Kick-off memo: rental welding robot

A firm that rents spot-welding cells to makers of car body panels wants a long-reach six-axis floor robot, on its own riser and with the hoses for a welding gun fitted. Its units change site every few months and come back knocked about. We are to build 400 a year.

The arm carries 100 kg at the tool face, brackets included, and reaches 3,010 mm from the swivel axis to the wrist's centre. It must work all round itself. The main axes run at 100°/s or more and the wrist axes at 130°/s. Weld points repeat within 0.3 mm. If the control overruns the swivel at teaching speed, 250 mm/s at the gun, something else must stop it.

Existing fixtures put the robot's mounting face 470 mm above the floor. Floors are out of level by up to 30 mm, and the foot may cover 1.4 m square. The delivery truck's tail lift takes 2,000 kg, and the folded robot must pass under 2.5 m.

The guns fit a face with six M10 threads on a 92 mm circle, a 50 H7 bore and an 8 H7 pin hole 60 mm from the centre. They need 400 V at 50 A, a signal cable and cooling water both ways, among weld spatter. The hose nearest the gun wears first and must change alone. The existing control cabinet supplies 200 V three-phase, 7.5 kW in all.

On site, a fitter must be able to exchange a crashed wrist and set the axes' zero again without measuring equipment. Routine service must not lose any axis position.

The works cost, without cabinet, should stay under 35,000 dollars. We are a machine works with an iron foundry. We cannot cut bevel gears or grind tooth flanks.

The designer's answer:

**Holding 100 kg three metres out**

I start with the reach. The shoulder sits 285 mm ahead of the swivel axis, the lower arm is 1,150 long, and the forearm's axis runs 250 above the elbow for 1,590. With the lower arm 76° forward that gives 285 + 1,150 sin 76° + √(1,590² + 250²) = 3,010.

The tool face lies 225 past the wrist's centre, so the payload alone puts 981 N × 1.815 m = 1,780 N m on the elbow. With the arm's own weight I estimate 3,560 N m at the elbow and 8,900 at the shoulder, to be confirmed by weighing.

A shoulder drive for 8,900 N m would need about twice the reducer and motor, which the cost aim rules out. A counterweight 0.6 m behind the shoulder that gives 4,700 N m weighs 4,700 / (9.81 × 0.6) = 800 kg, and the tail lift rules that out. So three nested coil springs pull on a 205 mm crank. They give about 23.2 kN at 76° on a lever of 204 mm, which is 4,700 N m. That leaves 4,200 for a reducer rated at 4,400. The 28.4 N m motor gives 28.4 × 201 × 0.8 = 4,570.

The elbow could be driven from the turret through a parallel bar, which keeps its motor off the arm. But the robot folds for the truck by leaning back 59°. A bar 300 behind the arm would then pass 17 mm above the balancer's trunnions, straight through its housing. So the elbow's motor and reducer sit at the elbow. The motor gives 23.5 × 217 × 0.8 = 4,080 N m, and the reducer is rated at 3,720.

Base, turret, lower arm, elbow casing and wrist are sand cast in ductile iron. Welded links would need jigs and straightening for every unit, while patterns are shared by 400 a year. Ductile iron also forgives a crash better than grey. The patterns are split, with 1.1° of draft and 3 mm of stock on machined faces. The lower arm is a hollow beam with 13 mm walls. At the elbow's 9,300 N m peak its upper end sees about 20 MPa, so stiffness governs it. Each hub is held by 21 M12 and 6 M16. At ordinary preloads their friction carries about 15 kN m, against the shoulder's 11 kN m peak.

The forearm is A356 aluminium in temper T6. In iron, its plain tube alone would add about 13 kg at 0.9 m, or 115 N m, and the elbow has only 160 to spare. Where the tube is about 142 outside and 122 inside, some 6,400 N m of the elbow's peak torque is left, which gives roughly 50 MPa. Sound sand-cast A356-T6 bears about 60 in fatigue, so the tube's life is still to be worked out.

**Three motors that stay at the elbow**

Three 10 kg motors at the wrist would add 30 × 9.81 × 1.6 = 470 N m at the elbow, where 160 is left. They go on the back of the elbow casing instead and drive three concentric shafts through the forearm. Each has 8.3 N m. At 80% efficiency roll gets 8.3 × 57/33 × 73 × 0.8 = 837 N m, and bend 918 on a reducer rated at 830. Twist gets 518 on one rated at 490. For bend, 830 N m holds 100 kg at 0.85 m from its axis, less the head's own weight.

The spur gears are 16MnCr5, hobbed and case hardened here. They run at up to 13 m/s, so their flanks are ground outside. The six mitre gears are bought as lapped pairs and set with shims. The roll pinion's teeth stand 95 mm from its motor's face. Unsupported, they would bend the motor shaft with about 60 N m, so a needle bearing in the gearbox's front wall carries the far end. Extra needle bearings inside the bend shaft keep the 20 mm twist shaft from whirling. I expect that only above 6,000 rpm, and it turns at 2,280.

**All round, with the cables on board**

A motor on the swivel's axis would block the harness. It stands 140 to one side and drives a hollow reducer through 28 and 112 teeth, and a fixed tube leads the harness up the middle. The drive's peak is 7,000 N m, which the 7.5 kW supply allows up to 7,500 × 0.8 / 7,000 = 0.86 rad/s. With an estimated 2,660 kg m² at full stretch it gets there in 0.33 s. The other 3.9 kJ, at 6 kW, take 0.65 s more, so it reaches 110°/s in about 1 s.

A fixed stop would take a sector out of the circle. Here a dog on the turret pushes a pivoted lever aside, and the lever meets a buffer and then a lug only beyond ±180°. Before that it covers one of two switches that open the stop circuit. If the motor still pushes with its peak torque, the lever sees 7,000 / 0.25 = 28 kN. It is mild steel, and I estimate that it bends at about 40 kN and is then renewed.

Welding cable, signal cable and water rise through a circular cable chain in the base's drum and follow the arm in 66 mm conduit. They are joined at the elbow in a terminal box, a signal coupling and a water manifold, so the hose from there to the gun changes alone. It slides in two guides, and a spring draws its slack back.

**Standing on a bad floor**

The riser is welded from S355 plate, and its top is milled from 31.75 to 25 after welding. A casting this size would be heavier and need another large pattern. Twelve hollow M36 screws level it, each with an M20 anchor through it. Shoulder drive and balancer together can tip it with 15,700 N m. Over the 1,156 between the outer rows that is 13.6 kN on two anchors, before any help from the weight and without the sideways push of a braking arm. The anchors must still be sized for both.

**Building and mending**

The riser comes first, then the base with the turret already on its reducer. Lower arm, balancer, elbow, forearm and wrist follow, and the hoses last. The balancer's springs are closed in a press, and two jacking screws hold the rod out while it is pinned.

The wrist is built and shimmed on the bench. Its drives end in splined couplings, so it comes off with eight M10 screws once the gun's hose is free. Each joint has a reamed hole in both links for a gauge pin, which sets its zero. The encoders' battery board has plugs for two packs, so a new pack goes on before the old one comes off.

**Against the memo**

- Payload: not shown yet at the tool face. By estimate it takes 3,560 of 3,720 N m at the elbow and 4,200 of 4,400 at the shoulder. The margin is thin, so the arm must be weighed before release. Once the load's centre lies more than 160 mm out, the elbow exceeds its life rating whenever the forearm is level, and past 200 mm the shoulder does so at full reach. The tool bracket puts the gun's face 150 out and takes about 10 kg of the payload, so most guns will do this. That stays open: either the reducers grow, or the buyer must be asked to take lighter guns or a shorter reducer life.
- Reach, 3,010, and full circle, ±180°: met. With the hoses on, the control must keep roll and twist together within one turn each way.
- Speed: missed where the shoulder or elbow raises the full load far out, for want of supply; otherwise met by the gearing, with 110°/s on the main axes and 175, 145 and 240 on the wrist. The elbow motor then turns at 3,980 of its 4,000 rpm. Raising the full load at that speed takes 3,560 × 1.92 / 0.8 = 8.5 kW from the elbow's 3.7 kW motor, and 4,200 × 1.92 / 0.8 = 10.1 kW from the shoulder's 4.4 kW one. They can give that only briefly, if at all so near top speed. Their torque curves must be checked, and speed under full load is to be tested.
- Repeatability: not shown. The swivel's spur gears have 0.3 mm of play, which alone makes 0.3 / 112 / 35.6 × 3,235 = 0.24 mm at the tool face. The reducers' play must be added, and the whole is to be tested.
- Swivel overrun: met at teaching speed by estimate, with ½ × 2,660 × (0.25 / 3.2)² = 8 J to stop, missed at full speed. At full speed and stretch the arm carries about 4.9 kJ and the stop takes 0.9, so the control must brake ahead of it. In case it doesn't, a separate safety-rated monitor of position and speed must be added before release, to open the stop circuit at a distance still to be worked out. Whether the swivel motor's holding brake can take that energy must be checked too.
- Hard stops at shoulder and elbow: missed. None are fitted, and a runaway arm could crush a fitter. Both need stop blocks before release, sized for full load and speed. The travel of their buffers is still to be worked out, and with it the force that the lower arm's tab, the turret's drilled flange and the elbow casing must bear. The model still has neither the monitor nor these stop blocks.
- Height 470 and foot 1,240 square: met, with the height taken from the floor's highest point under the foot. The levelling screws have 54 mm of travel for the 30.
- Folded height, about 2.2 m: met by estimate. Mass, about 1,800 kg: not shown, as the tail lift's 2,000 must include the pallet truck. To be confirmed on the scales; if it is too much, the riser must travel apart.
- Tool face: met on the bracket's end plate. The flange has the same pattern, but the bracket's pilot is bonded into its bore.
- Signal cable, water and separate hose: met. The 50 A isn't shown: without a pause it is near the limit for 10 mm² cores in a closed conduit, so their heating is to be worked out and tested, and 16 mm² fitted if they run too hot. Resistance to spatter: to be tested.
- Supply: missed when the full load is raised at full reach, where the shoulder alone takes 10.1 kW, or with the forearm level, where the elbow alone takes 8.5, and when the swivel runs up at peak torque, which would end at 7,000 × 1.92 / 0.8 = 16.8; otherwise to be tested. The motors' ratings add up to 15.7 kW, so 7.5 kW covers only a mean duty. The control must hold the total to 7.5 kW, which slows the shoulder's lift to at most 7,500 × 0.8 / 4,200 = 1.43 rad/s, or 82°/s, and the elbow's to 7,500 × 0.8 / 3,560 = 1.69 rad/s, or 97°/s. Before release the buyer must accept this or supply more.
- Wrist exchange, zero setting and battery change: provided for, to be tried on the first unit.
- Cost: not costed, so the 35,000 dollars are unproven until every part is priced, before release. The spring balancer, the shared patterns, one frame size for the three main motors and three equal wrist motors serve it.

design.py (build123d, millimetres) builds the pieces and their assembly, and ends with product, the parts list, where each made piece names the folder of its shop programs. Its other words: bodies: what moves as one, the first standing still; joins: how the copies of a body hold; joints: a tree, each at 0 in the pose drawn; holds_by: the pair that keeps a setting, or hand, or load; stops: copies that meet at the end of a range; loops: pins that close a linkage; couples: gears, screws, belts and cables; followers: pushed along until they touch; springs: their two ends; cables: drawn only; order: each copy with the way it comes from, and how far; show: about six seconds of the product at work; stands: false if it is held, hung or bolted down; mounted: what a wall, door or bench holds; pushed: stays until it is moved on; yearly: how many are made in a year; spec: the ratings, loads, sizes and flows of such a product; drives: what moves each axis; tools: tool points with their payload. Part 1 of 6:

FILE: design.py
"""Six-axis floor arm, 100 kg payload, 3,010 mm reach, on its welded riser and with its hose package."""

import functools
import math
from collections import namedtuple

from build123d import *


# ---------------------------------------------------------------- axes and pose
RISER_H = 470
SHOULDER_X, SHOULDER_Z = 285, 650  # from the swivel axis and the base's underside
ARM_L, FORE_UP, FORE_L, FLANGE_L = 1150, 250, 1590, 225
LEAN, DIP, BEND = 59, 21.5, 108  # lower arm back from upright, forearm down from level, head down from the forearm
TRUNNION_X, BALANCER_Y, CRANK = -325, -160, 205
STOCK = 3  # left on a casting's machined faces
DRAFT = 1.1  # on the castings, away from the parting of the pattern or of the core box
SLOPE = math.tan(math.radians(DRAFT))
PRESS = 0.02  # interference of a ground hub, which is shrunk on a ground shaft
SLIP, BOND = 0.02, 0.04  # play of a keyed hub that slides on, and of one that is bonded
RING_FITS = {"press": 0.012, "push": -0.02, "glue": -0.02}  # interference of a ball bearing's ring, drawn on the ring
SHIM = 0.5  # a pack of shim rings as drawn; it is picked from 0.1 to 1 in steps of 0.05
PLAY = 0.1  # comes off a spigot
DOWEL_FIT, DOWEL_PRESS = 0.03, {6: 0.02, 8: 0.02, 10: 0.03}  # a dowel's holes are reamed so much over, and so much under

X, Y, Z = Vector(1, 0, 0), Vector(0, 1, 0), Vector(0, 0, 1)


def facing(at, way, x=None):
    """A place whose z points along way."""
    return Location(Plane(origin=at, z_dir=way, x_dir=x or (Z if abs(way.X) > 0.9 else X)))


def polar(r, angle, centre=(0, 0)):
    return centre[0] + r * math.cos(math.radians(angle)), centre[1] + r * math.sin(math.radians(angle))


def circle_of(count, d, start=0):
    return [polar(d / 2, start + 360 * k / count) for k in range(count)]


def corners(a, b):
    return [(a, b), (-a, b), (-a, -b), (a, -b)]


def rectangle(u0, u1, v0, v1, r=0):
    return [(u0, v0, r), (u1, v0, r), (u1, v1, r), (u0, v1, r)]


def disc(d, centre=(0, 0)):
    return [(centre[0] + u, centre[1] + v, d / 2) for u, v in corners(d / 2, d / 2)]


def point(place, *at):
    return (place * Pos(*at)).position


def heading(place, way=Z):
    return point(place, *way) - place.position


WORLD = Location()
BASE = Pos(0, 0, RISER_H)
ARM = BASE * Pos(SHOULDER_X, 0, SHOULDER_Z) * Rot(0, -90 - LEAN, 0)  # x runs up the lower arm
ELBOW = ARM * Pos(ARM_L, 0, 0) * Rot(0, 90 + LEAN + DIP, 0)  # x runs along the forearm
FORE = ELBOW * Pos(0, 0, FORE_UP)
WRIST = FORE * Pos(FORE_L, 0, 0)
HEAD = WRIST * Rot(0, BEND, 0)  # x runs to the tool flange
SHAFTS = FORE * facing((0, 0, 0), X)  # z runs along the forearm, x to the keys
PIN_AT, TRUNNION_AT = point(ARM, 0, BALANCER_Y, CRANK), point(BASE, TRUNNION_X, BALANCER_Y, SHOULDER_Z)
REACH_OF_ROD = (PIN_AT - TRUNNION_AT).length
CAN = facing(TRUNNION_AT, (PIN_AT - TRUNNION_AT).normalized(), Y)  # z runs to the crank pin, x along the trunnions

# ---------------------------------------------------------------- sketches and features
SIDE = {"x": lambda h: Plane.YZ.offset(h), "y": lambda h: Plane.XZ.offset(-h), "z": lambda h: Plane.XY.offset(h)}
WAY = {"x": X, "y": Y, "z": Z}


def segments(points):
    """The lines and arcs of a closed outline. A corner's third number is its radius, or, if negative, its chamfer."""
    ends = []
    for before, corner, after in zip([points[-1], *points], points, [*points[1:], points[0]]):
        c, r = Vector(*corner[:2]), corner[2] if len(corner) > 2 else 0
        a, b = (Vector(*before[:2]) - c).normalized(), (Vector(*after[:2]) - c).normalized()
        half = math.radians(a.get_angle(b)) / 2
        back = r / math.tan(half) if r > 0 else -r
        middle = [c + (a + b).normalized() * (r / math.sin(half) - r)] if r > 0 else []
        ends.append([c + a * back, *middle, c + b * back])
    out = []
    for this, following in zip(ends, [*ends[1:], ends[0]]):
        out += [s for s in (this, [this[-1], following[0]]) if (s[0] - s[-1]).length > 1e-5]
    return out


def wire(points):
    return Wire([Edge.make_line(*s) if len(s) == 2 else Edge.make_three_point_arc(*s) for s in segments(points)])


def sketch(axis, h, points):
    """An outline square to an axis: (y, z) across x, (x, z) across y, (x, y) across z."""
    return SIDE[axis](h) * Face(wire(points))


def pad(axis, lo, hi, points, edge=0, mode=Mode.ADD):
    """Extrudes an outline from lo to hi; edge rounds both rims."""
    solid = extrude(sketch(axis, lo, points), hi - lo, dir=WAY[axis], mode=Mode.PRIVATE).solid()
    add(rounded(solid, axis, edge), mode=mode)


def rounded(solid, axis, edge, parting=None):
    """Rounds the edges between a pad's two ends and its sides, but none that lies in the parting."""
    ends = [face for face in solid.faces() if abs(face.normal_at().dot(WAY[axis])) > 0.99]
    rims = [e for e in solid.edges() if any(e in face.edges() for face in ends) and not (parting and parting.contains(e @ 0.5))]
    return solid.fillet(edge, rims) if edge else solid


def tapered(axis, lo, hi, points, parting, edge=0, mode=Mode.ADD):
    """A cast pad that leaves the sand along its axis. It has this outline where it comes nearest to the parting, and narrows from there."""
    widest, halves = min(max(parting, lo), hi), []
    for end in (lo, hi):
        if end != widest:
            way = WAY[axis] * math.copysign(1, end - widest)
            half = Solid.extrude(sketch(axis, widest, points), way * abs(end - widest))
            halves.append(half.draft([face for face in half.faces() if abs(face.normal_at().dot(way)) < 0.5], Plane(WAY[axis] * widest, z_dir=way), DRAFT))
    add(rounded(sum(halves[1:], halves[0]).solid(), axis, edge), mode=mode)


def crowned(axis, lo, hi, points, pull, parting, edge=0, slope=SLOPE, mode=Mode.ADD):
    """A cast pad that leaves the sand sideways, along pull. Its two ends lie at lo and hi in the parting, and fall away from there."""
    prism = Solid.extrude(sketch(axis, lo - 10, points), WAY[axis] * (hi - lo + 20))
    box, across, halves = prism.bounding_box(), WAY[axis].cross(WAY[pull]) * 2000, []
    for way, far in ((-1, box.min), (1, box.max)):
        if (reach := way * (far.dot(WAY[pull]) - parting) + 1) > 1.01:
            rim = [WAY[axis] * end + WAY[pull] * (parting + way * out) - across for end, out in ((lo, 0), (lo + slope * reach, reach), (hi - slope * reach, reach), (hi, 0))]
            halves.append(prism & Solid.extrude(Face(Wire.make_polygon(rim)), 2 * across))
    add([rounded(half.solid(), axis, edge, Plane(WAY[pull] * parting, z_dir=WAY[pull])) for half in halves], mode=mode)


def drafted_pad(axis, foot, top, points):
    """A cast pad that narrows by 2 degrees from its foot."""
    extrude(sketch(axis, foot, points), abs(top - foot), dir=WAY[axis] * math.copysign(1, top - foot), taper=2)


def spin(points, axis="z", centre=(0, 0), mode=Mode.ADD):
    """Revolves a section of (radius, place along the axis)."""
    origin, way = SIDE[axis](0).from_local_coords(centre), WAY[axis]
    out = Y if axis == "x" else -X
    revolve(Plane(origin, x_dir=out, z_dir=out.cross(way)) * Face(wire(points)), Axis(origin, way), mode=mode)


def boss(axis, centre, d, lo, hi, edge=0, mode=Mode.ADD):
    spin([(0, lo), (d / 2, lo, edge), (d / 2, hi, edge), (0, hi)], axis, centre, mode)


def cast_boss(axis, centre, d, foot, top, edge=0, mode=Mode.ADD):
    spin([(0, foot), (d / 2, foot), (d / 2 - abs(top - foot) * SLOPE, top, edge), (0, top)], axis, centre, mode)


def blend(axis, rows, ruled=False, mode=Mode.ADD):
    """Lofts through rows of (place along the axis, outline)."""
    add(Solid.make_loft([SIDE[axis](h) * wire(points) for h, points in rows], ruled), mode=mode)


# Machined features. Each lies on a place in its piece, and the tool comes from that place's +z.
DRILL_POINT, JIG_POINT = 140, 118
Seat = namedtuple("Seat", "place d high inner fit lead cored", defaults=(0, False, 0, False))  # a round recess or face above its floor
Flat = namedtuple("Flat", "place long wide high corner", defaults=(STOCK + 1, 0))  # a faced pad
Holes = namedtuple("Holes", "place spots d deep thread tap sink sunk fit flat fine point", defaults=(0, 0, 0, 0, False, False, 0, DRILL_POINT))  # fine: the pitch of a fine thread
Keyway = namedtuple("Keyway", "place long wide deep")
BackFace = namedtuple("BackFace", "place d inner high")  # the back of a flange, faced by a disc cutter from the side
# thread: pitch, tap drill, clearance hole, head, key, counterbore
METRIC = {3: (0.5, 2.5, 3.4, 5.5, 2.5, 6.5), 4: (0.7, 3.3, 4.5, 7, 3, 8), 5: (0.8, 4.2, 5.5, 8.5, 4, 10), 6: (1, 5, 6.6, 10, 5, 11), 8: (1.25, 6.8, 9, 13, 6, 15),
          10: (1.5, 8.5, 11, 16, 8, 18), 12: (1.75, 10.2, 13.5, 18, 10, 20), 16: (2, 14, 17.5, 24, 14, 26), 20: (2.5, 17.5, 22, 30, 17, 33), 24: (3, 21, 25, 36, 19, 40)}


def tapped(place, spots, size, thread):
    pitch, core = METRIC[size][:2]
    return Holes(place, spots, core, thread + math.ceil(2 * pitch), thread, size)


class Bolts(namedtuple("Bolts", "place spots size grip length sunk", defaults=(0,))):
    """A pattern of socket screws. Its place lies on the parting face, with z toward the heads; grip is what they clamp."""

    def seats(self):
        return [self.place * Pos(*s, self.grip) for s in self.spots]

    def clear(self, piece):
        top = piece.inverse() * self.place * Pos(0, 0, self.grip + self.sunk)
        return Holes(top, self.spots, METRIC[self.size][2], self.grip + self.sunk + 1, sink=METRIC[self.size][5] * bool(self.sunk), sunk=self.sunk)

    def tapped(self, piece, through=0):
        pitch = METRIC[self.size][0]
        return tapped(piece.inverse() * self.place, self.spots, self.size, math.ceil(through + 2 * pitch if through else self.length - self.grip + 1.5 * pitch))


class Dowel(namedtuple("Dowel", "place d length")):
    """A pin that clocks a flange. It is pressed into the piece under its place, and half of it stands out."""

    def seat(self):
        return self.place * Pos(0, 0, -self.length / 2)

    def hole(self, piece, above=False):
        return Holes(piece.inverse() * self.place * Rot(180 * above, 0, 0), [(0, 0)], self.d + (DOWEL_FIT if above else -DOWEL_PRESS[self.d]), self.length / 2 + 2, fit=True)


def zero_hole(piece, place, d, deep):
    """Each joint has a reamed hole in both of its links. A gauge pin enters the two only in the pose at which the encoder is set."""
    return Holes(piece.inverse() * place, [(0, 0)], d, deep, fit=True)


def cutter(cut):
    """What a feature takes away."""
    if isinstance(cut, Flat):
        return [cut.place * Solid.extrude(sketch("z", 0, rectangle(-cut.long / 2, cut.long / 2, -cut.wide / 2, cut.wide / 2, cut.corner)), Z * cut.high)]
    if isinstance(cut, Keyway):
        return [cut.place * Solid.extrude(sketch("z", 1, rectangle(-cut.long / 2, cut.long / 2, -cut.wide / 2, cut.wide / 2, cut.wide / 2)), -Z * (cut.deep + 1))]
    r = cut.d / 2
    if isinstance(cut, BackFace):
        section, spots = rectangle(cut.inner / 2, r, -cut.high, 0), [(0, 0)]
    elif isinstance(cut, Seat):
        mouth = [(r, cut.high - cut.lead), (r + cut.lead, cut.high)] if cut.lead else [(r, cut.high)]
        section, spots = [(cut.inner / 2, 0), (r, 0), *mouth, (cut.inner / 2, cut.high)], [(0, 0)]
    else:
        step, low = (cut.tap / 2, cut.thread) if cut.tap else (cut.sink / 2, cut.sunk)
        tip = r / math.tan(math.radians(cut.point / 2)) if cut.d <= 25 and not cut.flat else 0
        section = [(0, -cut.deep - tip), (r, -cut.deep), *([(r, -low), (step, -low), (step, 2)] if step else [(r, 2)]), (0, 2)]
        spots = cut.spots
    tool = Solid.revolve(Plane.XZ * Face(wire(section)), 360, Axis.Z)
    return [cut.place * Pos(*s) * tool for s in spots]


def machine(cuts):
    for kind in (Flat, Seat, BackFace, Keyway, Holes):
        if tools := [tool for cut in cuts if isinstance(cut, kind) for tool in cutter(cut)]:
            add(tools, mode=Mode.SUBTRACT)


def core_out(cuts):
    """Casts the larger seats hollow, with stock on floor and wall."""
    machine([Seat(c.place * Pos(0, 0, STOCK), c.d - 2 * STOCK, c.high + 1) for c in cuts if isinstance(c, Seat) and c.cored])


def cored(outside, cores):
    """A casting: the pattern's shape, less the cores that lie in the mould. Each core runs on into its prints."""
    with BuildPart() as casting:
        add(outside)
        for core in cores.values():
            add(core, mode=Mode.SUBTRACT)
    return casting.part


def finished(casting, cuts):
    with BuildPart() as piece:
        add(casting)
        machine(cuts)
    return piece.part


def turned(section, cuts=()):
    with BuildPart() as piece:
        spin(section)
        machine(cuts)
    return piece.part


# Sheet metal: a flat outline, its cut holes (x, y, d) and windows, bends (from, to, angle) from the base outward, and drilled holes.
Sheet = namedtuple("Sheet", "t outline holes windows bends base cuts", defaults=((), (), (), (0, 0), ()))
K_FACTOR = 0.43


def bend_radius(t):
    return math.ceil(1.3 * t)


def allowance(t, angle=90):
    return math.radians(abs(angle)) * (bend_radius(t) + K_FACTOR * t)


def deduction(t):
    """A square bend's line lies half of this short of each outside face."""
    return 2 * (bend_radius(t) + t) - allowance(t)


def flat_face(sheet):
    rounds = [Wire.make_circle(d / 2, Plane((x, y, 0))) for x, y, d in sheet.holes]
    return Face(wire(sheet.outline), rounds + [wire(w) for w in sheet.windows])


def folded(sheet):
    """Each flat panel with the place that the bends give it, and the solids of the bends."""
    t, strips = sheet.t, []
    for a, b, angle in sheet.bends:
        run = Vector(*b) - Vector(*a)
        line = facing((Vector(*a) + Vector(*b)) / 2, Z, run.normalized())  # the flange lies to the left of the line
        strips.append((line, run.length / 2, allowance(t, angle) / 2, angle))
    flat = flat_face(sheet)
    faces = flat.cut(*[line * sketch("z", 0, rectangle(-w - 0.01, w + 0.01, -h, h)) for line, w, h, _ in strips]).faces() if strips else [flat]
    under = lambda at: min(range(len(faces)), key=lambda k: faces[k].distance_to(at))
    places, knees = {under(Vector(*sheet.base)): Location()}, []
    for line, w, h, angle in strips:
        parent, axis = places[under(point(line, 0, -h - 0.5, 0))], Pos(0, -h, t + bend_radius(t) if angle > 0 else -bend_radius(t))
        knees.append(parent * line * Solid.revolve(sketch("y", -h, rectangle(-w, w, 0, t)), abs(angle), Axis(axis.position, X if angle > 0 else -X)))
        places[under(point(line, 0, h + 0.5, 0))] = parent * line * axis * Rot(angle, 0, 0) * axis.inverse() * Pos(0, -2 * h, 0) * line.inverse()
    return [(faces[k], place) for k, place in places.items()], knees


def on_sheet(sheet, x, y, top=True, turn=0):
    """Where a point of the flat lies after bending, with z out of the top or the underside."""
    place = min(folded(sheet)[0], key=lambda panel: panel[0].distance_to(Vector(x, y)))[1]
    return place * Pos(x, y, sheet.t * top) * Rot(0, 0, turn) * Rot(0 if top else 180, 0, 0)


def bent(sheet):
    panels, knees = folded(sheet)
    with BuildPart() as piece:
        add([place * Solid.extrude(face, Z * sheet.t) for face, place in panels] + knees)
        machine(sheet.cuts)
    return piece.part


def mirrored(sheet):
    """The other hand of a sheet piece."""
    flip = lambda points: [(p[0], -p[1], *p[2:]) for p in points]
    return Sheet(sheet.t, flip(sheet.outline), flip(sheet.holes), [flip(w) for w in sheet.windows], [(*flip([b, a]), angle) for a, b, angle in sheet.bends], flip([sheet.base])[0])


# Spur gears: module, teeth, the blank's section, where the teeth lie on it, and the keyway (width, reach from the axis).
# A hub slides on its shaft, to a set screw (size, length, z) or an end screw, unless it is shrunk on. holes: in its web.
Gear = namedtuple("Gear", "module teeth bore hub lo hi start end key screw shrink holes", defaults=(None, -SLIP, ()))
BACKLASH = 0.15


def gear_bore(g):
    return g.bore - g.shrink


def set_screw_seat(g):
    return facing((0, g.bore / 2 + g.screw[1], g.screw[2]), Y)


def gear_cuts(g):
    return [tapped(facing((0, g.hub / 2, g.screw[2]), Y), [(0, 0)], g.screw[0], (g.hub - g.bore) / 2 + 2.5)] if g.screw else list(g.holes)


def gear_blank(g):
    tip, bore = g.module * (g.teeth + 2) / 2, gear_bore(g) / 2
    below = [(g.hub / 2, g.lo, -0.5), (g.hub / 2, g.start)] if g.lo < g.start else []
    above = [(g.hub / 2, g.end), (g.hub / 2, g.hi, -0.5)] if g.hi > g.end else []
    return [(bore, g.lo, -0.5), *below, (tip, g.start), (tip, g.end), *above, (bore, g.hi, -0.5)]


def gap_flanks(module, teeth):
    """The two involute flanks of the gap beside the tooth on +x, from foot to tip, and the corners of its root."""
    pitch, involute = module * teeth / 2, lambda a: math.degrees(math.tan(a) - a)
    base, root, tip = pitch * math.cos(math.radians(20)), pitch - 1.25 * module, pitch + 1.1 * module
    half = lambda r: 90 / teeth + math.degrees(BACKLASH / 2 / pitch) - involute(math.radians(20)) + involute(math.acos(min(base / r, 1)))
    at = lambda r, side: Vector(*polar(r, 180 / teeth + side * (half(r) if r > root else math.degrees(0.28 * module / root))))
    return [Edge.make_three_point_arc(at(root + 0.25 * module, s), at(pitch, s), at(tip, s)) for s in (1, -1)], [at(root, s) for s in (1, -1)]


def cut_teeth(module, teeth, lo, hi):
    (left, right), roots = gap_flanks(module, teeth)
    gap = Face(Wire([left, right, Edge.make_three_point_arc(left @ 1, (left @ 1 + right @ 1).normalized() * (left @ 1).length, right @ 1), Edge.make_line(left @ 0, roots[0]), Edge.make_line(right @ 0, roots[1]), Edge.make_line(*roots)]))
    add([Rot(0, 0, 360 * k / teeth) * Solid.extrude(Pos(0, 0, lo) * gap, Z * (hi - lo)) for k in range(teeth)], mode=Mode.SUBTRACT)


def spur(g):
    with BuildPart() as gear:
        spin(gear_blank(g))
        cut_teeth(g.module, g.teeth, g.start, g.end)
        pad("z", g.lo, g.hi, rectangle(0, g.key[1], -g.key[0] / 2, g.key[0] / 2), mode=Mode.SUBTRACT)
        machine(gear_cuts(g))
    return gear.part


def centres(a, b):
    return a.module * (a.teeth + b.teeth) / 2


def meshing(place, a, b, toward, turn=0):
    """The place of gear b, which lies toward that angle from gear a, turned so that their teeth mesh."""
    return place * Pos(*polar(centres(a, b), toward)) * Rot(0, 0, toward + 180 + (toward - turn) * a.teeth / b.teeth + 180 / b.teeth)


# A straight-sided spline has four milled slots and centres on its outside: that diameter, and a slot's width and depth.
Spline = namedtuple("Spline", "d wide deep")
SLOTS, SPLINE_L, SPLINE_RAMP, SPLINE_PLAY = 4, 25, 1, 0.04


def spline_slots(spline, end, way):
    """The slots of a shaft that runs that way from its end."""
    middle = end + way * (SPLINE_L - spline.wide) / 2
    return [Keyway(Rot(0, 0, 360 * k / SLOTS) * facing((spline.d / 2, 0, middle), X), SPLINE_L + spline.wide, spline.wide, spline.deep) for k in range(SLOTS)]


def spline_hole(spline):
    """The broach's section, which keeps its play from the outside and the flanks."""
    with BuildSketch() as hole:
        Circle((spline.d + SPLINE_PLAY) / 2)
        with PolarLocations(spline.d - spline.deep, SLOTS):
            Rectangle(spline.d, spline.wide - SPLINE_PLAY, mode=Mode.SUBTRACT)
    return hole.sketch


# ---------------------------------------------------------------- standard parts and bought units
@functools.cache
def make_screw(size, length):
    head, key = METRIC[size][3:5]
    with BuildPart() as screw:  # ISO 4762
        spin([(0, -length), (size / 2, -length, -0.6), (size / 2, 0), (head / 2, 0), (head / 2, size, -size / 10), (0, size)])
        pad("z", 0.45 * size, size, circle_of(6, key / math.cos(math.pi / 6)), mode=Mode.SUBTRACT)
    return screw.part


def make_set_screw(size, length):
    with BuildPart() as screw:  # ISO 4026
        spin([(0, -length), (size / 2, -length, -0.5), (size / 2, 0), (0, 0)])
        pad("z", -size / 2, 0, circle_of(6, size / 2 / math.cos(math.pi / 6)), mode=Mode.SUBTRACT)
    return screw.part


def make_socket_nut():
    with BuildPart() as nut:  # ISO 4032 M4
        pad("z", 0, 3.2, circle_of(6, 7 / math.cos(math.pi / 6)))
        boss("z", (0, 0), 4, 0, 3.2, mode=Mode.SUBTRACT)
    return nut.part


EARTH_HOLE = 6.4  # hole in the palm
EARTH_B = 11  # palm width
EARTH_T = 2.0  # palm thickness
EARTH_L = 26  # length overall
EARTH_TUBE = 6.8  # tube diameter
EARTH_INNER = 4.8  # tube bore
EARTH_BARREL = 9  # tube length for the crimp


def make_earth_lug():
    end = EARTH_L - EARTH_B / 2
    with BuildPart() as lug:
        with BuildSketch():
            Circle(EARTH_B / 2)
            with Locations((EARTH_B / 4, 0)):
                Rectangle(EARTH_B / 2 + 0.2, EARTH_B)
            Circle(EARTH_HOLE / 2, mode=Mode.SUBTRACT)
        extrude(amount=EARTH_T)
        with BuildSketch(Plane.YZ.offset(EARTH_B / 2)):  # the flat palm opens into the tube
            with Locations((0, EARTH_T / 2)):
                RectangleRounded(EARTH_B, EARTH_T, 0.2 * EARTH_T)
        with BuildSketch(Plane.YZ.offset(end - EARTH_BARREL)):
            with Locations((0, EARTH_TUBE / 2)):
                RectangleRounded(EARTH_TUBE, EARTH_TUBE, EARTH_TUBE / 2 - 0.02)  # as good as round
        loft()
        with BuildSketch(Plane.YZ.offset(end - EARTH_BARREL)):
            with Locations((0, EARTH_TUBE / 2)):
                Circle(EARTH_TUBE / 2)
        extrude(amount=EARTH_BARREL)
        with BuildSketch(Plane.YZ.offset(end)):
            with Locations((0, EARTH_TUBE / 2)):
                Circle(EARTH_INNER / 2)
        extrude(amount=-EARTH_BARREL, mode=Mode.SUBTRACT)
        with Locations((end - EARTH_BARREL + 1.3, 0, EARTH_TUBE)):
            Cylinder(0.8, EARTH_TUBE, mode=Mode.SUBTRACT)  # to see that the wire is home
    return lug.part


GROMMET_WALL, GROMMET_LIP = 2, 3


def slot(long, wide, more=0):
    return rectangle(-long / 2 - more, long / 2 + more, -wide / 2 - more, wide / 2 + more, wide / 2 + more)


def make_grommet(long, wide, t):
    with BuildPart() as grommet:  # for a hole of this size in a wall under z = 0
        pad("z", -t, 0, slot(long, wide))
        for lo in (0, -t - GROMMET_WALL):
            pad("z", lo, lo + GROMMET_WALL, slot(long, wide, GROMMET_LIP))
        pad("z", -t - GROMMET_WALL, GROMMET_WALL, slot(long, wide, -GROMMET_WALL), mode=Mode.SUBTRACT)
    return grommet.part


def make_ring(bore, outside, high):
    return turned(rectangle(bore / 2, outside / 2, 0, high))


def make_dowel(d, length):
    return turned([(0, 0), (d / 2 + 0.005, 0, -0.6), (d / 2 + 0.005, length, -0.6), (0, length)])


def make_diamond_pin(d, length):
    """Its standing half bears on two lands only, so it clocks a flange without fighting the flange's pilot"""
    waist, land, over = 0.35 * d, 0.13 * d, d / 2 + 0.1
    with BuildPart() as pin:
        add(make_dowel(d, length))
        for side in (-1, 1):
            pad("z", length / 2, length, [(side * x, y) for x, y in ((waist, 0), (land, over), (d, over), (d, -over), (land, -over))], mode=Mode.SUBTRACT)
    return pin.part


def make_bearing_ring(bore, outside, wide, outer, tight):
    play, split, rise = 0.02 * outer, bore / 2 + 0.16 * (outside - bore), 0.2 * (outside - bore)
    lo, hi = 0.25 * wide - play, 0.75 * wide + play
    track = [(split + play, wide), (split + play, hi), (split + rise + play, hi), (split + rise + play, lo), (split + play, lo), (split + play, 0)]
    return turned(track + ([((outside + tight) / 2, 0, -0.3), ((outside + tight) / 2, wide, -0.3)] if outer else [((bore - tight) / 2, 0), ((bore - tight) / 2, wide)]))


def make_needle_bearing(bore, outside, wide):
    cup = outside / 2 + (0.04 if outside > 40 else 0.02)  # oversize until it is pressed in
    return turned([(bore / 2 + 0.015, 0), (cup, 0, -0.5), (cup, wide, -0.5), (bore / 2 + 0.015, wide)])


def make_lip_seal(shaft, outside, wide):
    r, out = shaft / 2, outside / 2
    return turned([(r + 2, 0), (out, 0), (out, wide), (out - 2, wide), (out - 2, 2), (r + 3, 2), (r + 2, wide - 1), (r, wide - 2)])


def make_o_ring(mean, cord):
    with BuildPart() as ring:
        Torus(mean / 2, cord / 2)
    return ring.part


def make_key(wide, high, long):
    with BuildPart() as key:  # DIN 6885 A
        pad("z", 0, high, rectangle(-long / 2, long / 2, -wide / 2, wide / 2, wide / 2))
    return key.part


def make_circlip(groove, thick, back=2.6, lug=4, gap=3.6, hole=2):
    r, across = groove / 2, (gap + lug) / 2
    with BuildPart() as clip:  # DIN 471, as it sits in its groove
        with BuildSketch():
            with Locations((0, 0.2 * back)):
                Circle(r + 0.8 * back)
            with Locations((-across, -0.6 * r), (across, -0.6 * r)):
                Rectangle(lug, r + lug, align=(Align.CENTER, Align.MAX))
            Circle(r + lug, mode=Mode.INTERSECT)
            Circle(r, mode=Mode.SUBTRACT)
            Rectangle(gap, r + 2 * lug, align=(Align.CENTER, Align.MAX), mode=Mode.SUBTRACT)
            with Locations(*[(side * across, -math.sqrt((r + lug - hole) ** 2 - across**2)) for side in (1, -1)]):
                Circle(hole / 2, mode=Mode.SUBTRACT)
        extrude(amount=thick)
    return clip.part


def make_grease_nipple():
    with BuildPart() as nipple:  # DIN 71412 A
        spin([(1.25, -5.5), (3, -5.5, -0.6), (3, 3), (2.45, 4.4), (2.45, 5.8), (3.25, 6.8), (3.25, 7.9), (1.6, 10.5), (0, 10.5), (0, 3), (1.25, 3)])
        pad("z", 0, 3, circle_of(6, 7 / math.cos(math.pi / 6), 30))
        boss("z", (0, 0), 2.5, 0, 3, mode=Mode.SUBTRACT)
    return nipple.part


def make_blanking_plug():
    with BuildPart() as plug:
        spin([(0, -10), (4, -10, -0.6), (4, 0), (10, 0), (10, 4, 2), (0, 4)])
        pad("z", 2, 4, rectangle(-10, 10, -1, 1), mode=Mode.SUBTRACT)
    return plug.part


# Servo motors: the flange's face is z = 0 and the shaft points to +z.
# end: the thread in the shaft's end, and its depth; plug: off the middle, behind the flange, over the side, and the way its outlet points along z
Motor = namedtuple("Motor", "side flange pilot lip circle screw shaft reach key body cap plug end")
MAIN_MOTOR = Motor(side=180, flange=18, pilot=114.3, lip=4, circle=200, screw=12, shaft=35, reach=79, key=(10, 20.5, 50), body=205, cap=50, plug=(0, 113, 52, 1), end=(12, 24))
WRIST_MOTOR = Motor(side=130, flange=12, pilot=110, lip=6, circle=145, screw=8, shaft=24, reach=55, key=(8, 15, 36), body=175, cap=36, plug=(20, 93, 72, -1), end=(6, 18))
PLUG_OUTLET = 46
BRAKE_L, SHAFT_STEP = 45, 3  # the shaft's shoulder is so high, and stands 1 before the pilot


def motor_bolts(place, m):
    return Bolts(place * Rot(180, 0, 0), circle_of(4, m.circle, 45), m.screw, m.flange, 5 * round((m.flange + 1.5 * m.screw) / 5))


def shaft_end_thread(m):
    return tapped(Pos(0, 0, m.reach), [(0, 0)], *m.end)


def motor_socket(m):
    """Where the power cable leaves the motor's angled plug, with z along the cable."""
    across, behind, high, way = m.plug
    return facing((m.side / 2 + high, across, way * PLUG_OUTLET - behind), Z * way)


def motor_outline(m, less=0):
    return rectangle(less - m.side / 2, m.side / 2 - less, less - m.side / 2, m.side / 2 - less, -0.3 * m.side + 0.6 * less)


@functools.cache
def make_motor_stator(m):
    half, back, (across, behind, high, way) = m.side / 2, BRAKE_L - m.body, m.plug
    with BuildPart() as stator:
        pad("z", -m.flange, 0, rectangle(-half, half, -half, half, -8))
        boss("z", (0, 0), m.pilot - PLAY, 0, m.lip)
        pad("z", back, -m.flange, motor_outline(m))
        fins = [Rot(0, 0, 90 * side) * Solid.make_box(6, 4, -back - m.flange - 24, Plane((half - 6, 9 * k - 2, back + 10))) for side in (1, 2, 3) for k in range(-int(m.side / 48), int(m.side / 48) + 1)]
        add(fins, mode=Mode.SUBTRACT)
        pad("x", half - 12, half + 16, rectangle(across - 20, across + 20, -behind - 20, -behind + 20, 4))  # the socket, the plug's coupling ring and elbow, and its outlet with a cable clamp
        spin([(0, half), (16, half), (16, half + 20), (21, half + 20, -1), (21, half + high - 22, -2), (17, half + high - 22), (17, half + high + 17, 15), (0, half + high + 17)], "x", (across, -behind))
        spin([(r, way * out - behind, *c) for r, out, *c in ((0, 0), (15, 0), (15, 24), (18, 24, -1), (18, 34, -1), (12, 34), (12, PLUG_OUTLET, -1), (0, PLUG_OUTLET))], "z", (half + high, across))
        spin([(0, m.lip), (m.shaft / 2 + SHAFT_STEP + 0.02, m.lip), (m.shaft / 2 + SHAFT_STEP + 0.02, -m.flange - 6), (half / 2 + 0.5, -m.flange - 6), (half / 2 + 0.5, back + 12), (m.shaft / 2 + 0.02, back + 12), (m.shaft / 2 + 0.02, back), (0, back)], mode=Mode.SUBTRACT)
        machine([motor_bolts(WORLD, m).clear(WORLD)])
    return stator.part


@functools.cache
def make_motor_rotor(m):
    r, back, (wide, reach, long) = m.shaft / 2, BRAKE_L - m.body, m.key
    with BuildPart() as rotor:
        spin([(0, m.reach), (r, m.reach, -1), (r, m.lip + 1), (r + SHAFT_STEP, m.lip + 1), (r + SHAFT_STEP, -m.flange - 6.1), (m.side / 4, -m.flange - 6.1), (m.side / 4, back + 12.1), (r, back + 12.1), (r, -m.body), (6, -m.body), (6, -m.body - 20), (0, -m.body - 20)])
        pad("x", 0, reach, rectangle(-wide / 2, wide / 2, m.reach - 4 - long, m.reach - 4, wide / 2))
        machine([shaft_end_thread(m)])
    return rotor.part


@functools.cache
def make_motor_brake(m):
    with BuildPart() as brake:
        pad("z", -m.body, BRAKE_L - m.body, motor_outline(m, 2), 0)
        add([Solid.make_box(m.side, m.side, 3, Plane((-m.side / 2, -m.side / 2, 8 + 9 * k - m.body))) - Solid.make_cylinder(m.side / 2 - 10, 3, Plane((0, 0, 8 + 9 * k - m.body))) for k in range(4)], mode=Mode.SUBTRACT)
        boss("z", (0, 0), m.shaft + 1, -m.body, BRAKE_L - m.body, mode=Mode.SUBTRACT)
    return brake.part


@functools.cache
def make_motor_encoder(m):
    with BuildPart() as encoder:
        pad("z", -m.body - m.cap, -m.body, rectangle(-40, 40, -36, 36, 14), 3)
        boss("x", (0, -m.body - m.cap / 2), 20, 30, 58, 2)
        boss("z", (0, 0), 13, -m.body - 21, -m.body, mode=Mode.SUBTRACT)
    return encoder.part


# Two-stage cycloidal reducers
# case: the outer section of the pin housing; carrier: diameter, length, bore; seal: z of the O-ring on the pilot, and the pilot's diameter; collar: z of the input's bearing; ridge: height of the main bearing
Reducer = namedtuple("Reducer", "case carrier length bore seal collar ridge", defaults=(3,))
O_RING = 3
CORNER_RING, RING_LEAD = 1.5, 2  # a thin O-ring lies in the lead-in chamfer of a pilot bore, squeezed by 22%


def stepped(*steps):
    """An outer section from (diameter, from, to) steps."""
    return [p for d, lo, hi in steps for p in ((d / 2, lo), (d / 2, hi))]


def make_reducer_case(red, bolts, place, scallop=0):
    r, middle, (z, pilot) = red.carrier / 2 + 0.03, red.length / 2, red.seal
    back = [(r, red.case[-1][1])] if red.case[-1][0] > r else [(red.bore / 2, red.case[-1][1]), (red.bore / 2, red.length + 1), (r, red.length + 1)]
    with BuildPart() as case:
        spin([(r, red.case[0][1]), *red.case, *back, (r, middle + 8.03), (r + red.ridge, middle + 8.03), (r + red.ridge, middle - 8.03), (r, middle - 8.03)])
        spin(rectangle(pilot / 2 - 0.8 * O_RING, pilot / 2, z - 2, z + 2), mode=Mode.SUBTRACT)
        machine([bolts._replace(sunk=scallop).clear(place)])
    return case.part


def make_reducer_carrier(red, cuts, spigot=0):
    r, middle = red.carrier / 2, red.length / 2
    nose = [(red.bore / 2, -5), (spigot / 2, -5, -0.5), (spigot / 2, 0)] if spigot else [(red.bore / 2, 0)]
    groove = Seat(Pos(0, 0, red.collar - 5.03), red.bore + 6, 10.06)
    return turned([*nose, (r, 0, -0.5), (r, middle - 8), (r + red.ridge, middle - 8), (r + red.ridge, middle + 8), (r, middle + 8), (r, red.length), (red.bore / 2, red.length)], [groove, *cuts])


def make_reducer_input(red, section, key, cuts=()):
    """key, unless it is a loose one: width, reach from the axis, from, to; a negative width is a keyway in the bore, and none a flat."""
    with BuildPart() as shaft:
        spin(section)
        spin(rectangle(red.bore / 2 - 1, red.bore / 2 + 2.97, red.collar - 5, red.collar + 5))
        if key:
            wide, reach, lo, hi = key
            if wide > 0:
                pad("x", reach - 6, reach, rectangle(-wide / 2, wide / 2, lo, hi, wide / 2))
            elif wide < 0:
                pad("z", lo, hi, rectangle(0, reach, wide / 2, -wide / 2), mode=Mode.SUBTRACT)
            else:
                pad("z", lo, hi, rectangle(reach, 2 * reach, -reach, reach), mode=Mode.SUBTRACT)
        machine(cuts)
    return shaft.part


# Mitre gears, module 2, with the cones' apex at the origin. Bought to drawing as hardened, lapped pairs: the shop has no bevel generator
Mitre = namedtuple("Mitre", "teeth face bore hub back flat", defaults=(0,))  # the bore has a flat of this depth, or else a keyway
MITRE_MODULE, MITRE_FLAT_L = 2, 13
BEND_MITRE, TWIST_MITRE = Mitre(34, 11, 35, 52, 56, 1.5), Mitre(22, 8, 20, 30, 34)
# Each slides on against a pack of shims, which sets its mounting distance within 0.05. A bend mitre is held by a set screw on its flat, a twist mitre by an end screw and washer.
MITRE_SCREW, MITRE_WASHER = (6, 10), (8.4, 24, 2)
MITRE_SCREW_SEAT = facing((BEND_MITRE.bore / 2 - BEND_MITRE.flat + MITRE_SCREW[1], 0, BEND_MITRE.back - MITRE_FLAT_L / 2), X)
MITRE_SCREW_HOLE = tapped(MITRE_SCREW_SEAT, [(0, 0)], MITRE_SCREW[0], MITRE_SCREW[1] + 1)


def mitre_front(g):
    """From the apex to the gear's front face."""
    cone = MITRE_MODULE * g.teeth / math.sqrt(2)
    return (1 - g.face / cone) * (cone + 1.6 * MITRE_MODULE) / math.sqrt(2)


MITRE_END = 18.5  # from the apex to the end of a twist mitre's shaft, which lies short of the gear's face
MITRE_BOLT = Bolts(facing((0, 0, MITRE_END), -Z), [(0, 0)], 8, MITRE_END - mitre_front(TWIST_MITRE) + MITRE_WASHER[2], 16)


@functools.cache
def make_mitre(g):
    m, cone = MITRE_MODULE, MITRE_MODULE * g.teeth / math.sqrt(2)
    inner, bore = 1 - g.face / cone, (g.bore + SLIP) / 2
    at = lambda share, rise: (share * (cone + rise) / math.sqrt(2), share * (cone - rise) / math.sqrt(2))
    flank = [(0.4 * m, -1.25 * m), (0.83 * m, 0), (1.45 * m, 1.2 * m)]
    across = flank + [(-w, rise) for w, rise in flank[::-1]]
    gap = Solid.make_loft([Wire.make_polygon([(at(s, rise)[0], s * w, at(s, rise)[1]) for w, rise in across]) for s in (0.93 * inner, 1.05)], True)
    toe, heel = at(inner, -1.6 * m), at(1, -1.8 * m)
    with BuildPart() as gear:
        spin([(bore, toe[1]), toe, at(inner, m), at(1, m), heel, (g.hub / 2, heel[1]), (g.hub / 2, g.back), (bore, g.back)])
        with PolarLocations(0, g.teeth, 180 / g.teeth):
            add(gap, mode=Mode.SUBTRACT)
        if g.flat:
            pad("z", g.back - MITRE_FLAT_L, g.back, rectangle(bore - g.flat, bore + 1, -8, 8))
            machine([MITRE_SCREW_HOLE])
        else:
            pad("z", 0, g.back, rectangle(0, g.bore / 2 + 2.3, -2.5, 2.5), mode=Mode.SUBTRACT)
    return gear.part


CONDUIT_D, CLAMP_H, CLAMP_HOLES, CLAMP_FOOT = 66, 48, [(0, 51), (0, -51)], 10  # the conduit runs along the clamp's x


@functools.cache
def make_conduit_clamp():
    with BuildPart() as clamp:
        pad("z", 0, CLAMP_FOOT, rectangle(-18, 18, -59, 59, 5))
        pad("x", -16, 16, rectangle(-38, 38, 5, CLAMP_H))
        spin([(0, -20), (42, -20, 2), (42, -13), (40, -12), (40, 12), (42, 13), (42, 20, 2), (0, 20)], "x", (0, CLAMP_H))
        pad("x", -15, 15, rectangle(-10, 10, CLAMP_H, CLAMP_H + 48, 3))  # the latch
        boss("x", (0, CLAMP_H), CONDUIT_D + 1, -20, 20, mode=Mode.SUBTRACT)
        machine([Holes(Pos(0, 0, CLAMP_FOOT), CLAMP_HOLES, 6.6, CLAMP_FOOT + 1)])
    return clamp.part


GUIDE_BORE, GUIDE_BACK, GUIDE_MOUTH, RETRACT_D, RETRACT_CUP = 70, -20, 44, 80, 8


@functools.cache
def make_conduit_guide():
    bore = GUIDE_BORE / 2
    with BuildPart() as guide:  # the conduit slides in it, and leaves by its trumpet
        pad("z", 0, CLAMP_FOOT, rectangle(-18, 18, -59, 59, 5))
        pad("x", -16, 16, rectangle(-38, 38, 5, CLAMP_H))
        spin([(0, GUIDE_BACK), (44, GUIDE_BACK, 2), (44, 18, 2), (39, 20, 2), (40, 30, 20), (47, GUIDE_MOUTH, 1), (0, GUIDE_MOUTH)], "x", (0, CLAMP_H))
        spin([(0, GUIDE_BACK), (bore, GUIDE_BACK), (bore, 28, 40), (43, GUIDE_MOUTH), (0, GUIDE_MOUTH)], "x", (0, CLAMP_H), Mode.SUBTRACT)
        boss("x", (0, CLAMP_H), RETRACT_D, GUIDE_BACK, GUIDE_BACK + RETRACT_CUP, mode=Mode.SUBTRACT)  # its halves close on a spring's end coil
        machine([Holes(Pos(0, 0, CLAMP_FOOT), CLAMP_HOLES, 6.6, CLAMP_FOOT + 1)])
    return guide.part


def clamp_bolts(place):
    return Bolts(place, CLAMP_HOLES, 6, CLAMP_FOOT, 16)


SLEEVE_D, CLIP_H, CLIP_OFFSET, CLIP_TAB = 44, 25, 33, 2  # the grey sleeve runs along the clip's x, beside its screw


def make_sleeve_clip():
    with BuildPart() as clip:
        pad("z", 0, CLIP_TAB, rectangle(-10, 10, -CLIP_OFFSET, 9, 2))
        boss("x", (-CLIP_OFFSET, CLIP_H), 2 * CLIP_H - 1, -10, 10)
        boss("x", (-CLIP_OFFSET, CLIP_H), SLEEVE_D + 1, -10, 10, mode=Mode.SUBTRACT)
        boss("z", (0, 0), 6.4, 0, CLIP_TAB, mode=Mode.SUBTRACT)
    return clip.part


def clip_bolts(place):
    return Bolts(place, [(0, 0)], 6, CLIP_TAB, 8)


SIZE_10B, SIZE_24B, SOCKET_FLANGE = 83, 130, 5  # heavy rectangular connectors: their screws stand 32 by this far apart


@functools.cache
def make_socket(size):
    half = size / 2
    with BuildPart() as socket:
        pad("z", 0, SOCKET_FLANGE, rectangle(-22, 22, -half - 5.5, half + 5.5, 4))
        pad("z", SOCKET_FLANGE, 29, rectangle(-21, 21, 5.5 - half, half - 5.5, 5))
        pad("z", -14, 0, rectangle(-17, 17, 9.5 - half, half - 9.5, 3))
        pad("z", 17, 29, rectangle(-17, 17, 9.5 - half, half - 9.5, 3), mode=Mode.SUBTRACT)
        pad("y", -30, 30, rectangle(20, 26, 12, 34, 2))  # the locking lever
        machine([socket_bolts(WORLD, size).clear(WORLD)])
    return socket.part


def socket_window(x, y, size):
    return rectangle(x - 17.5, x + 17.5, y + 8.5 - size / 2, y + size / 2 - 8.5, 2)


def socket_bolts(place, size, length=10):
    return Bolts(place, corners(16, size / 2), 4, SOCKET_FLANGE, length)


def grease_port(place, deep):
    """Tapped M6 for a nipple or a plug, and drilled on into the grease."""
    return tapped(place, [(0, 0)], 6, 8)._replace(deep=deep)


# ---------------------------------------------------------------- riser
FOOT_HALF, FOOT_T, FOOT_CORNER, NOTCH_HALF, NOTCH_AT = 620, 31.75, 185, 98, 548
TOP_HALF, TOP_T, TOP_STOCK = 440, 25, 31.75  # milled after welding: the stock is twice what the welds pull
BOX_HALF, WALL_T, GUSSET_T = 372, 15.88, 12.7
WALL_H = RISER_H - TOP_T - FOOT_T
GUSSETS_AT, GUSSET_TOE, GUSSET_TOP = (-358, -127, 127, 358), 610, 434
QUARTERS = [Rot(0, 0, 90 * k) for k in range(4)]


def all_round(points):
    """Points of one side, repeated on all four."""
    return [(*tuple(point(q, *p[:2]))[:2], *p[2:]) for q in QUARTERS for p in points]


JACK_D, JACK_PITCH, JACK_SPOTS = 36, 2, all_round([(-247, -578), (247, -578), (488, -488)])
BASE_SPOTS = corners(270, 320) + corners(320, 270)
EAR_T, WASHER_T = 48, 3
BASE_BOLTS = Bolts(BASE, BASE_SPOTS, 20, EAR_T + WASHER_T, 75)
EARTH_BOLTS = Bolts(BASE, [(-374, -418), (374, -418), (-412, -390)], 10, 22, 40)  # stand proud, for earth straps

RISER_FOOT = Sheet(FOOT_T, all_round([(FOOT_CORNER - FOOT_HALF, -FOOT_HALF, 8), (-NOTCH_HALF, -FOOT_HALF, 4), (-NOTCH_HALF, -NOTCH_AT, 16), (NOTCH_HALF, -NOTCH_AT, 16), (NOTCH_HALF, -FOOT_HALF, 4), (FOOT_HALF - FOOT_CORNER, -FOOT_HALF, 8)]),
                   windows=[rectangle(-270, 270, -270, 270, 40)], base=(0, -450))

JACK_HOLES = Holes(Pos(0, 0, FOOT_T), JACK_SPOTS, JACK_D - JACK_PITCH, FOOT_T + 8, FOOT_T + 4, JACK_D, fine=JACK_PITCH)
RISER_TOP = Sheet(TOP_STOCK, rectangle(-TOP_HALF, TOP_HALF, -TOP_HALF, TOP_HALF, 30), holes=[(0, 0, 480)], base=(0, -350))
TOP_AT = Pos(0, 0, RISER_H - TOP_T)
TOP_CUTS = [BASE_BOLTS.tapped(TOP_AT, TOP_T), EARTH_BOLTS.tapped(TOP_AT, TOP_T)]
WINDOW_WALL = Sheet(WALL_T, rectangle(-BOX_HALF, BOX_HALF, 0, WALL_H), windows=[rectangle(-102, 102, 22, 122, 16), rectangle(-102, 102, 288, 388, 16)], base=(200, 200))
PLAIN_WALL = Sheet(WALL_T, rectangle(WALL_T - BOX_HALF, BOX_HALF - WALL_T, 0, WALL_H), base=(200, 200))
GUSSET = Sheet(GUSSET_T, [(BOX_HALF, 0), (GUSSET_TOE, 0), (GUSSET_TOE, 40), (GUSSET_TOP, WALL_H), (BOX_HALF, WALL_H)], base=(420, 100))
WALL_AT = [q * facing((0, WALL_T - BOX_HALF, FOOT_T), -Y) for q in QUARTERS]
GUSSET_AT = [q * facing((x + GUSSET_T / 2, 0, FOOT_T), -X, -Y) for q in QUARTERS for x in GUSSETS_AT]
JACK_NUT_Z, JACK_NUT_H, JACK_L, JACK_HEAD = 36, 29, 115, 24  # the nuts stand as shipped; they are run down on the foot once the riser is level


def make_riser_foot():
    return finished(bent(RISER_FOOT), [JACK_HOLES])


def make_riser_top():
    return finished(bent(RISER_TOP._replace(t=TOP_T)), TOP_CUTS)


def make_riser_window_wall():
    return bent(WINDOW_WALL)


def make_riser_plain_wall():
    return bent(PLAIN_WALL)


def make_riser_gusset():
    return bent(GUSSET)


def hexagon(flats, lo, hi):
    """A hexagon with both ends chamfered."""
    with BuildPart() as block:
        pad("z", lo, hi, circle_of(6, flats / math.cos(math.pi / 6)))
        spin([(0, lo), (0.48 * flats, lo), (0.6 * flats, lo + 4), (0.6 * flats, hi - 4), (0.48 * flats, hi), (0, hi)], mode=Mode.INTERSECT)
    return block.part


def make_jack_screw():
    head = hexagon(46, JACK_L, JACK_L + JACK_HEAD)
    with BuildPart() as screw:  # hollow, for an M20 floor anchor
        boss("z", (0, 0), JACK_D, 0, JACK_L)
        add(head)
        boss("z", (0, 0), 22, 0, JACK_L + JACK_HEAD, mode=Mode.SUBTRACT)
    return screw.part


def make_jack_nut():
    return finished(hexagon(55, 0, JACK_NUT_H), [Seat(WORLD, JACK_D, JACK_NUT_H)])


# ---------------------------------------------------------------- swivel joint
PEDESTAL_H, PEDESTAL_T, TABLE_Z, TABLE_T, TABLE_D, DECK_Z, DECK_D = 165, 30, 305, 22, 650, 345, 510
S_AT = BASE * Pos(0, 0, PEDESTAL_H)
S_REDUCER = Reducer(stepped((400, 8, 80), (470, 80, 110), (400 - PLAY, 110, 120)), 300 - PLAY, 116, 100.06, (115, 400), 80)
S_CASE_BOLTS = Bolts(S_AT * facing((0, 0, 110), -Z), circle_of(18, 438, 10), 12, 30, 50)
S_CARRIER_BOLTS = Bolts(S_AT * facing((0, 0, 0), -Z), circle_of(12, 220, 15), 16, PEDESTAL_T, 55)
S_DOWEL = Dowel(S_CARRIER_BOLTS.place * Pos(110, 0), 10, 30)
S_RATIO = 35.6
CENTRE_GEAR = Gear(2, 112, 96, 126, 0, 26, 6, 26, (12, 51.3), shrink=0.06)
S_PINION = Gear(2, 28, 35, 49, 0, 96, 0, 24, (10, 20.8))
# Each pinion is clamped against its motor shaft's shoulder by a screw in the shaft's end. The swivel's lies sunk in a plug, clear of the reducer.
S_PLUG_FLOOR = 10
PINION_PLUG = [(0, -3), (23, -3, -0.5), (23, 0), ((S_PINION.bore - PLAY) / 2, 0), ((S_PINION.bore - PLAY) / 2, 21, -0.5), (0, 21)]
PINION_PLUG_CUTS = [Holes(facing((0, 0, -3), -Z), [(0, 0)], METRIC[12][2], 25, sink=METRIC[12][5], sunk=S_PLUG_FLOOR + 3)]
CENTRE_GEAR_AT = S_AT * Pos(0, 0, 126)
S_PAD_Z, S_OFFSET = 396, centres(CENTRE_GEAR, S_PINION)
S_PINION_AT = meshing(CENTRE_GEAR_AT, CENTRE_GEAR, S_PINION, 90) * Pos(0, 0, 4)
S_MOTOR_AT = BASE * facing((0, S_OFFSET, S_PAD_Z), -Z)
S_ROTOR_AT = S_PINION_AT * facing((0, 0, S_PAD_Z + RISER_H - S_PINION_AT.position.Z), -Z)
S_INPUT = [(39, 40), (50, 40), (50, 126), (48, 126), (48, 152, -0.5), (39, 152)]
TUBE_D, TUBE_BORE, TUBE_FLANGE, TUBE_FLANGE_T, TUBE_TOP = 75, 69, 112, 6, DECK_Z - PEDESTAL_H + 4
CABLE_TUBE = [(TUBE_BORE / 2, -TUBE_FLANGE_T, -0.5), ((TUBE_FLANGE - PLAY) / 2, -TUBE_FLANGE_T, -0.5), ((TUBE_FLANGE - PLAY) / 2, -PLAY), (TUBE_D / 2, -PLAY), (TUBE_D / 2, TUBE_TOP, -1.5), (TUBE_BORE / 2, TUBE_TOP, -0.5)]
LINER_BORE, LINER_LIP, LINER_L, LINER_OUT = 63, 10, (TUBE_TOP + TUBE_FLANGE_T) / 2 - 0.5, (TUBE_BORE + PLAY) / 2
TUBE_LINER = [(LINER_BORE / 2, -LINER_L, -1), (LINER_OUT, -LINER_L, -1), (LINER_OUT, 0), (LINER_BORE / 2 + LINER_LIP + 1, 0), (LINER_BORE / 2 + LINER_LIP + 1, LINER_LIP), (LINER_BORE / 2, LINER_LIP, LINER_LIP)]


def make_centre_gear():
    return spur(CENTRE_GEAR)


def make_swivel_pinion():
    return spur(S_PINION)


def make_pinion_plug():
    return turned(PINION_PLUG, PINION_PLUG_CUTS)


def make_cable_tube_liner():
    return turned(TUBE_LINER)


def make_cable_tube():
    return turned(CABLE_TUBE)


# ---------------------------------------------------------------- base, drum and boxes
DRUM_R, DRUM_T, DRUM_Z, DRUM_TOP, SEAM, SEAM_GAP = 320.5, 1.52, EAR_T + 2, TABLE_Z - 3, 135.5, 0.1
RIM_H, STRIP_T, STRIP_HALF, STRIP_Z, SEAM_SCREWS = 80, 6.35, 4.5, 84, 2.5
DRUM_ROWS, RIM_SCREWS_Z, REAR_SHELL_Z = (152, 276), 66, 142  # the rear shell stands clear of the tunnel and of the leads from the side boxes
BOX_FLANGE_T = 4.76
HOUSING_BACK, HOUSING_FRONT, HOUSING_HALF, HOUSING_Z, HOUSING_TOP, HOUSING_WALL = -505, -380, 120, 22, 300, 14
TUNNEL_HALF, TUNNEL_TOP = 62, 132
BASE_PARTING, HOUSING_FOOT = HOUSING_Z + 12, (HOUSING_TOP - HOUSING_Z) * SLOPE  # the housing's sides and front stand out so much further at its foot
HOUSING_OUTLINE = [(-HOUSING_HALF - HOUSING_FOOT, HOUSING_Z, 12), (HOUSING_HALF + HOUSING_FOOT, HOUSING_Z, 12), (HOUSING_HALF, HOUSING_TOP, 12), (-HOUSING_HALF, HOUSING_TOP, 12)]
EAR = [(322, 112, 60), (352, 236, 60), (393, 318, 20), (390, 360, 16), (232, 348, 60), (140, 312, 60), (60, 342, 300)]
BASE_OUTLINE = [(sx * p[0], sy * p[1], p[2]) for sx, sy in ((1, 1), (-1, 1), (-1, -1), (1, -1)) for p in ([(340, 40, 200), *EAR] if sx == sy else [(340, 40, 200), *EAR][::-1])]


def on_drum(angle, z, r=DRUM_R):
    return BASE * Rot(0, 0, angle) * facing((r, 0, z), X)


FRONT_ANGLES, FLANGE_ANGLES, REAR_ANGLES = ([side * a for side in (1, -1)] for a in (SEAM_SCREWS, SEAM - SEAM_SCREWS, SEAM + SEAM_SCREWS))
RIM_BOLTS = [Bolts(on_drum(a, RIM_SCREWS_Z), [(0, 0)], 6, DRUM_T, 12) for a in FRONT_ANGLES]
SEAM_BOLTS = [Bolts(on_drum(a, 0), [(z, 0) for z in DRUM_ROWS[a in FLANGE_ANGLES:]], 6, DRUM_T, 8) for a in FRONT_ANGLES + FLANGE_ANGLES + REAR_ANGLES]
# At each rear seam, the two lower screws also hold a side box's flange.
FLANGE_RIM_BOLTS, FLANGE_SEAM_BOLTS = ([Bolts(on_drum(a, z), [(0, 0)], 6, DRUM_T + BOX_FLANGE_T, length) for a in FLANGE_ANGLES] for z, length in ((RIM_SCREWS_Z, 16), (DRUM_ROWS[0], 12)))
Shell = namedtuple("Shell", "r t half lo hi holes")  # rolled about z, half: degrees to each side of +x; holes: (angle, z)
SIDE_SHELL = Shell(DRUM_R, DRUM_T, SEAM / 2 - SEAM_GAP, DRUM_Z, DRUM_TOP, [(s * (SEAM / 2 - SEAM_SCREWS), z) for s in (1, -1) for z in (RIM_SCREWS_Z, *DRUM_ROWS)])
REAR_SHELL = Shell(DRUM_R, DRUM_T, 180 - SEAM - SEAM_GAP, REAR_SHELL_Z, DRUM_TOP, [(s * (180 - SEAM - SEAM_SCREWS), z) for s in (1, -1) for z in DRUM_ROWS])
SEAM_STRIP = Shell(DRUM_R - STRIP_T, STRIP_T, STRIP_HALF, STRIP_Z, DRUM_TOP - 6, [])
STRIP_CUTS = [b.tapped(BASE, STRIP_T) for b in SEAM_BOLTS[:2]]


def rolled(shell, cuts=()):
    wall = Plane.XZ * Face(wire(rectangle(shell.r, shell.r + shell.t, shell.lo, shell.hi)))
    with BuildPart() as piece:
        revolve(Rot(0, 0, -shell.half) * wall, Axis.Z, 2 * shell.half)
        machine([Holes(BASE.inverse() * on_drum(a, z, shell.r + shell.t), [(0, 0)], METRIC[6][2], shell.t + 1) for a, z in shell.holes] + list(cuts))
    return piece.part


def make_drum_side_shell():
    return rolled(SIDE_SHELL)


def make_drum_rear_shell():
    return rolled(REAR_SHELL)


def make_drum_seam_strip():
    return rolled(SEAM_STRIP, STRIP_CUTS)


# Two plates close the housing at the back of the base. The upper one comes off alone, for the battery
PANEL_T, PANEL_Z = 4.76, (HOUSING_Z + HOUSING_TOP) / 2
PANEL_AT = BASE * facing((HOUSING_BACK, 0, PANEL_Z), -X, -Y)
PANEL_HALF, PANEL_SEAM = HOUSING_TOP - PANEL_Z, 22
PANEL_BOLTS, HATCH_BOLTS = (Bolts(PANEL_AT, [(u, v) for u in (111, -111) for v in rows], 6, PANEL_T, 12) for rows in ((-120, PANEL_SEAM - 18), (PANEL_SEAM + 18, 120)))
SOCKET_PITCH, SOCKET_V = 76, -55
SOCKET_SPOTS = [(k * SOCKET_PITCH, SOCKET_V) for k in (-1, 0, 1)]
PANEL_SOCKETS = [PANEL_AT * Pos(u, v, PANEL_T) * Rot(0, 0, 180 * (u <= 0)) for u, v in SOCKET_SPOTS]  # the outer locking levers face outward, and the middle one has 29 of room
BOARD_L, BOARD_W, BOARD_T, BOARD_HOLES, STANDOFF_H = 70, 44, 1.6, corners(30, 17), 12
BOARD_PLUGS = [(-21, 8), (-21, -8), (18, 0)]  # pack in use, new pack, encoders
BOARD_AT = PANEL_AT * facing((-42, 68, -STANDOFF_H), -Z)
STANDOFF_BOLTS = Bolts(BOARD_AT * facing((0, 0, -STANDOFF_H), -Z), BOARD_HOLES, 3, PANEL_T, 8)
BOARD_BOLTS = Bolts(BOARD_AT, BOARD_HOLES, 3, BOARD_T, 8)
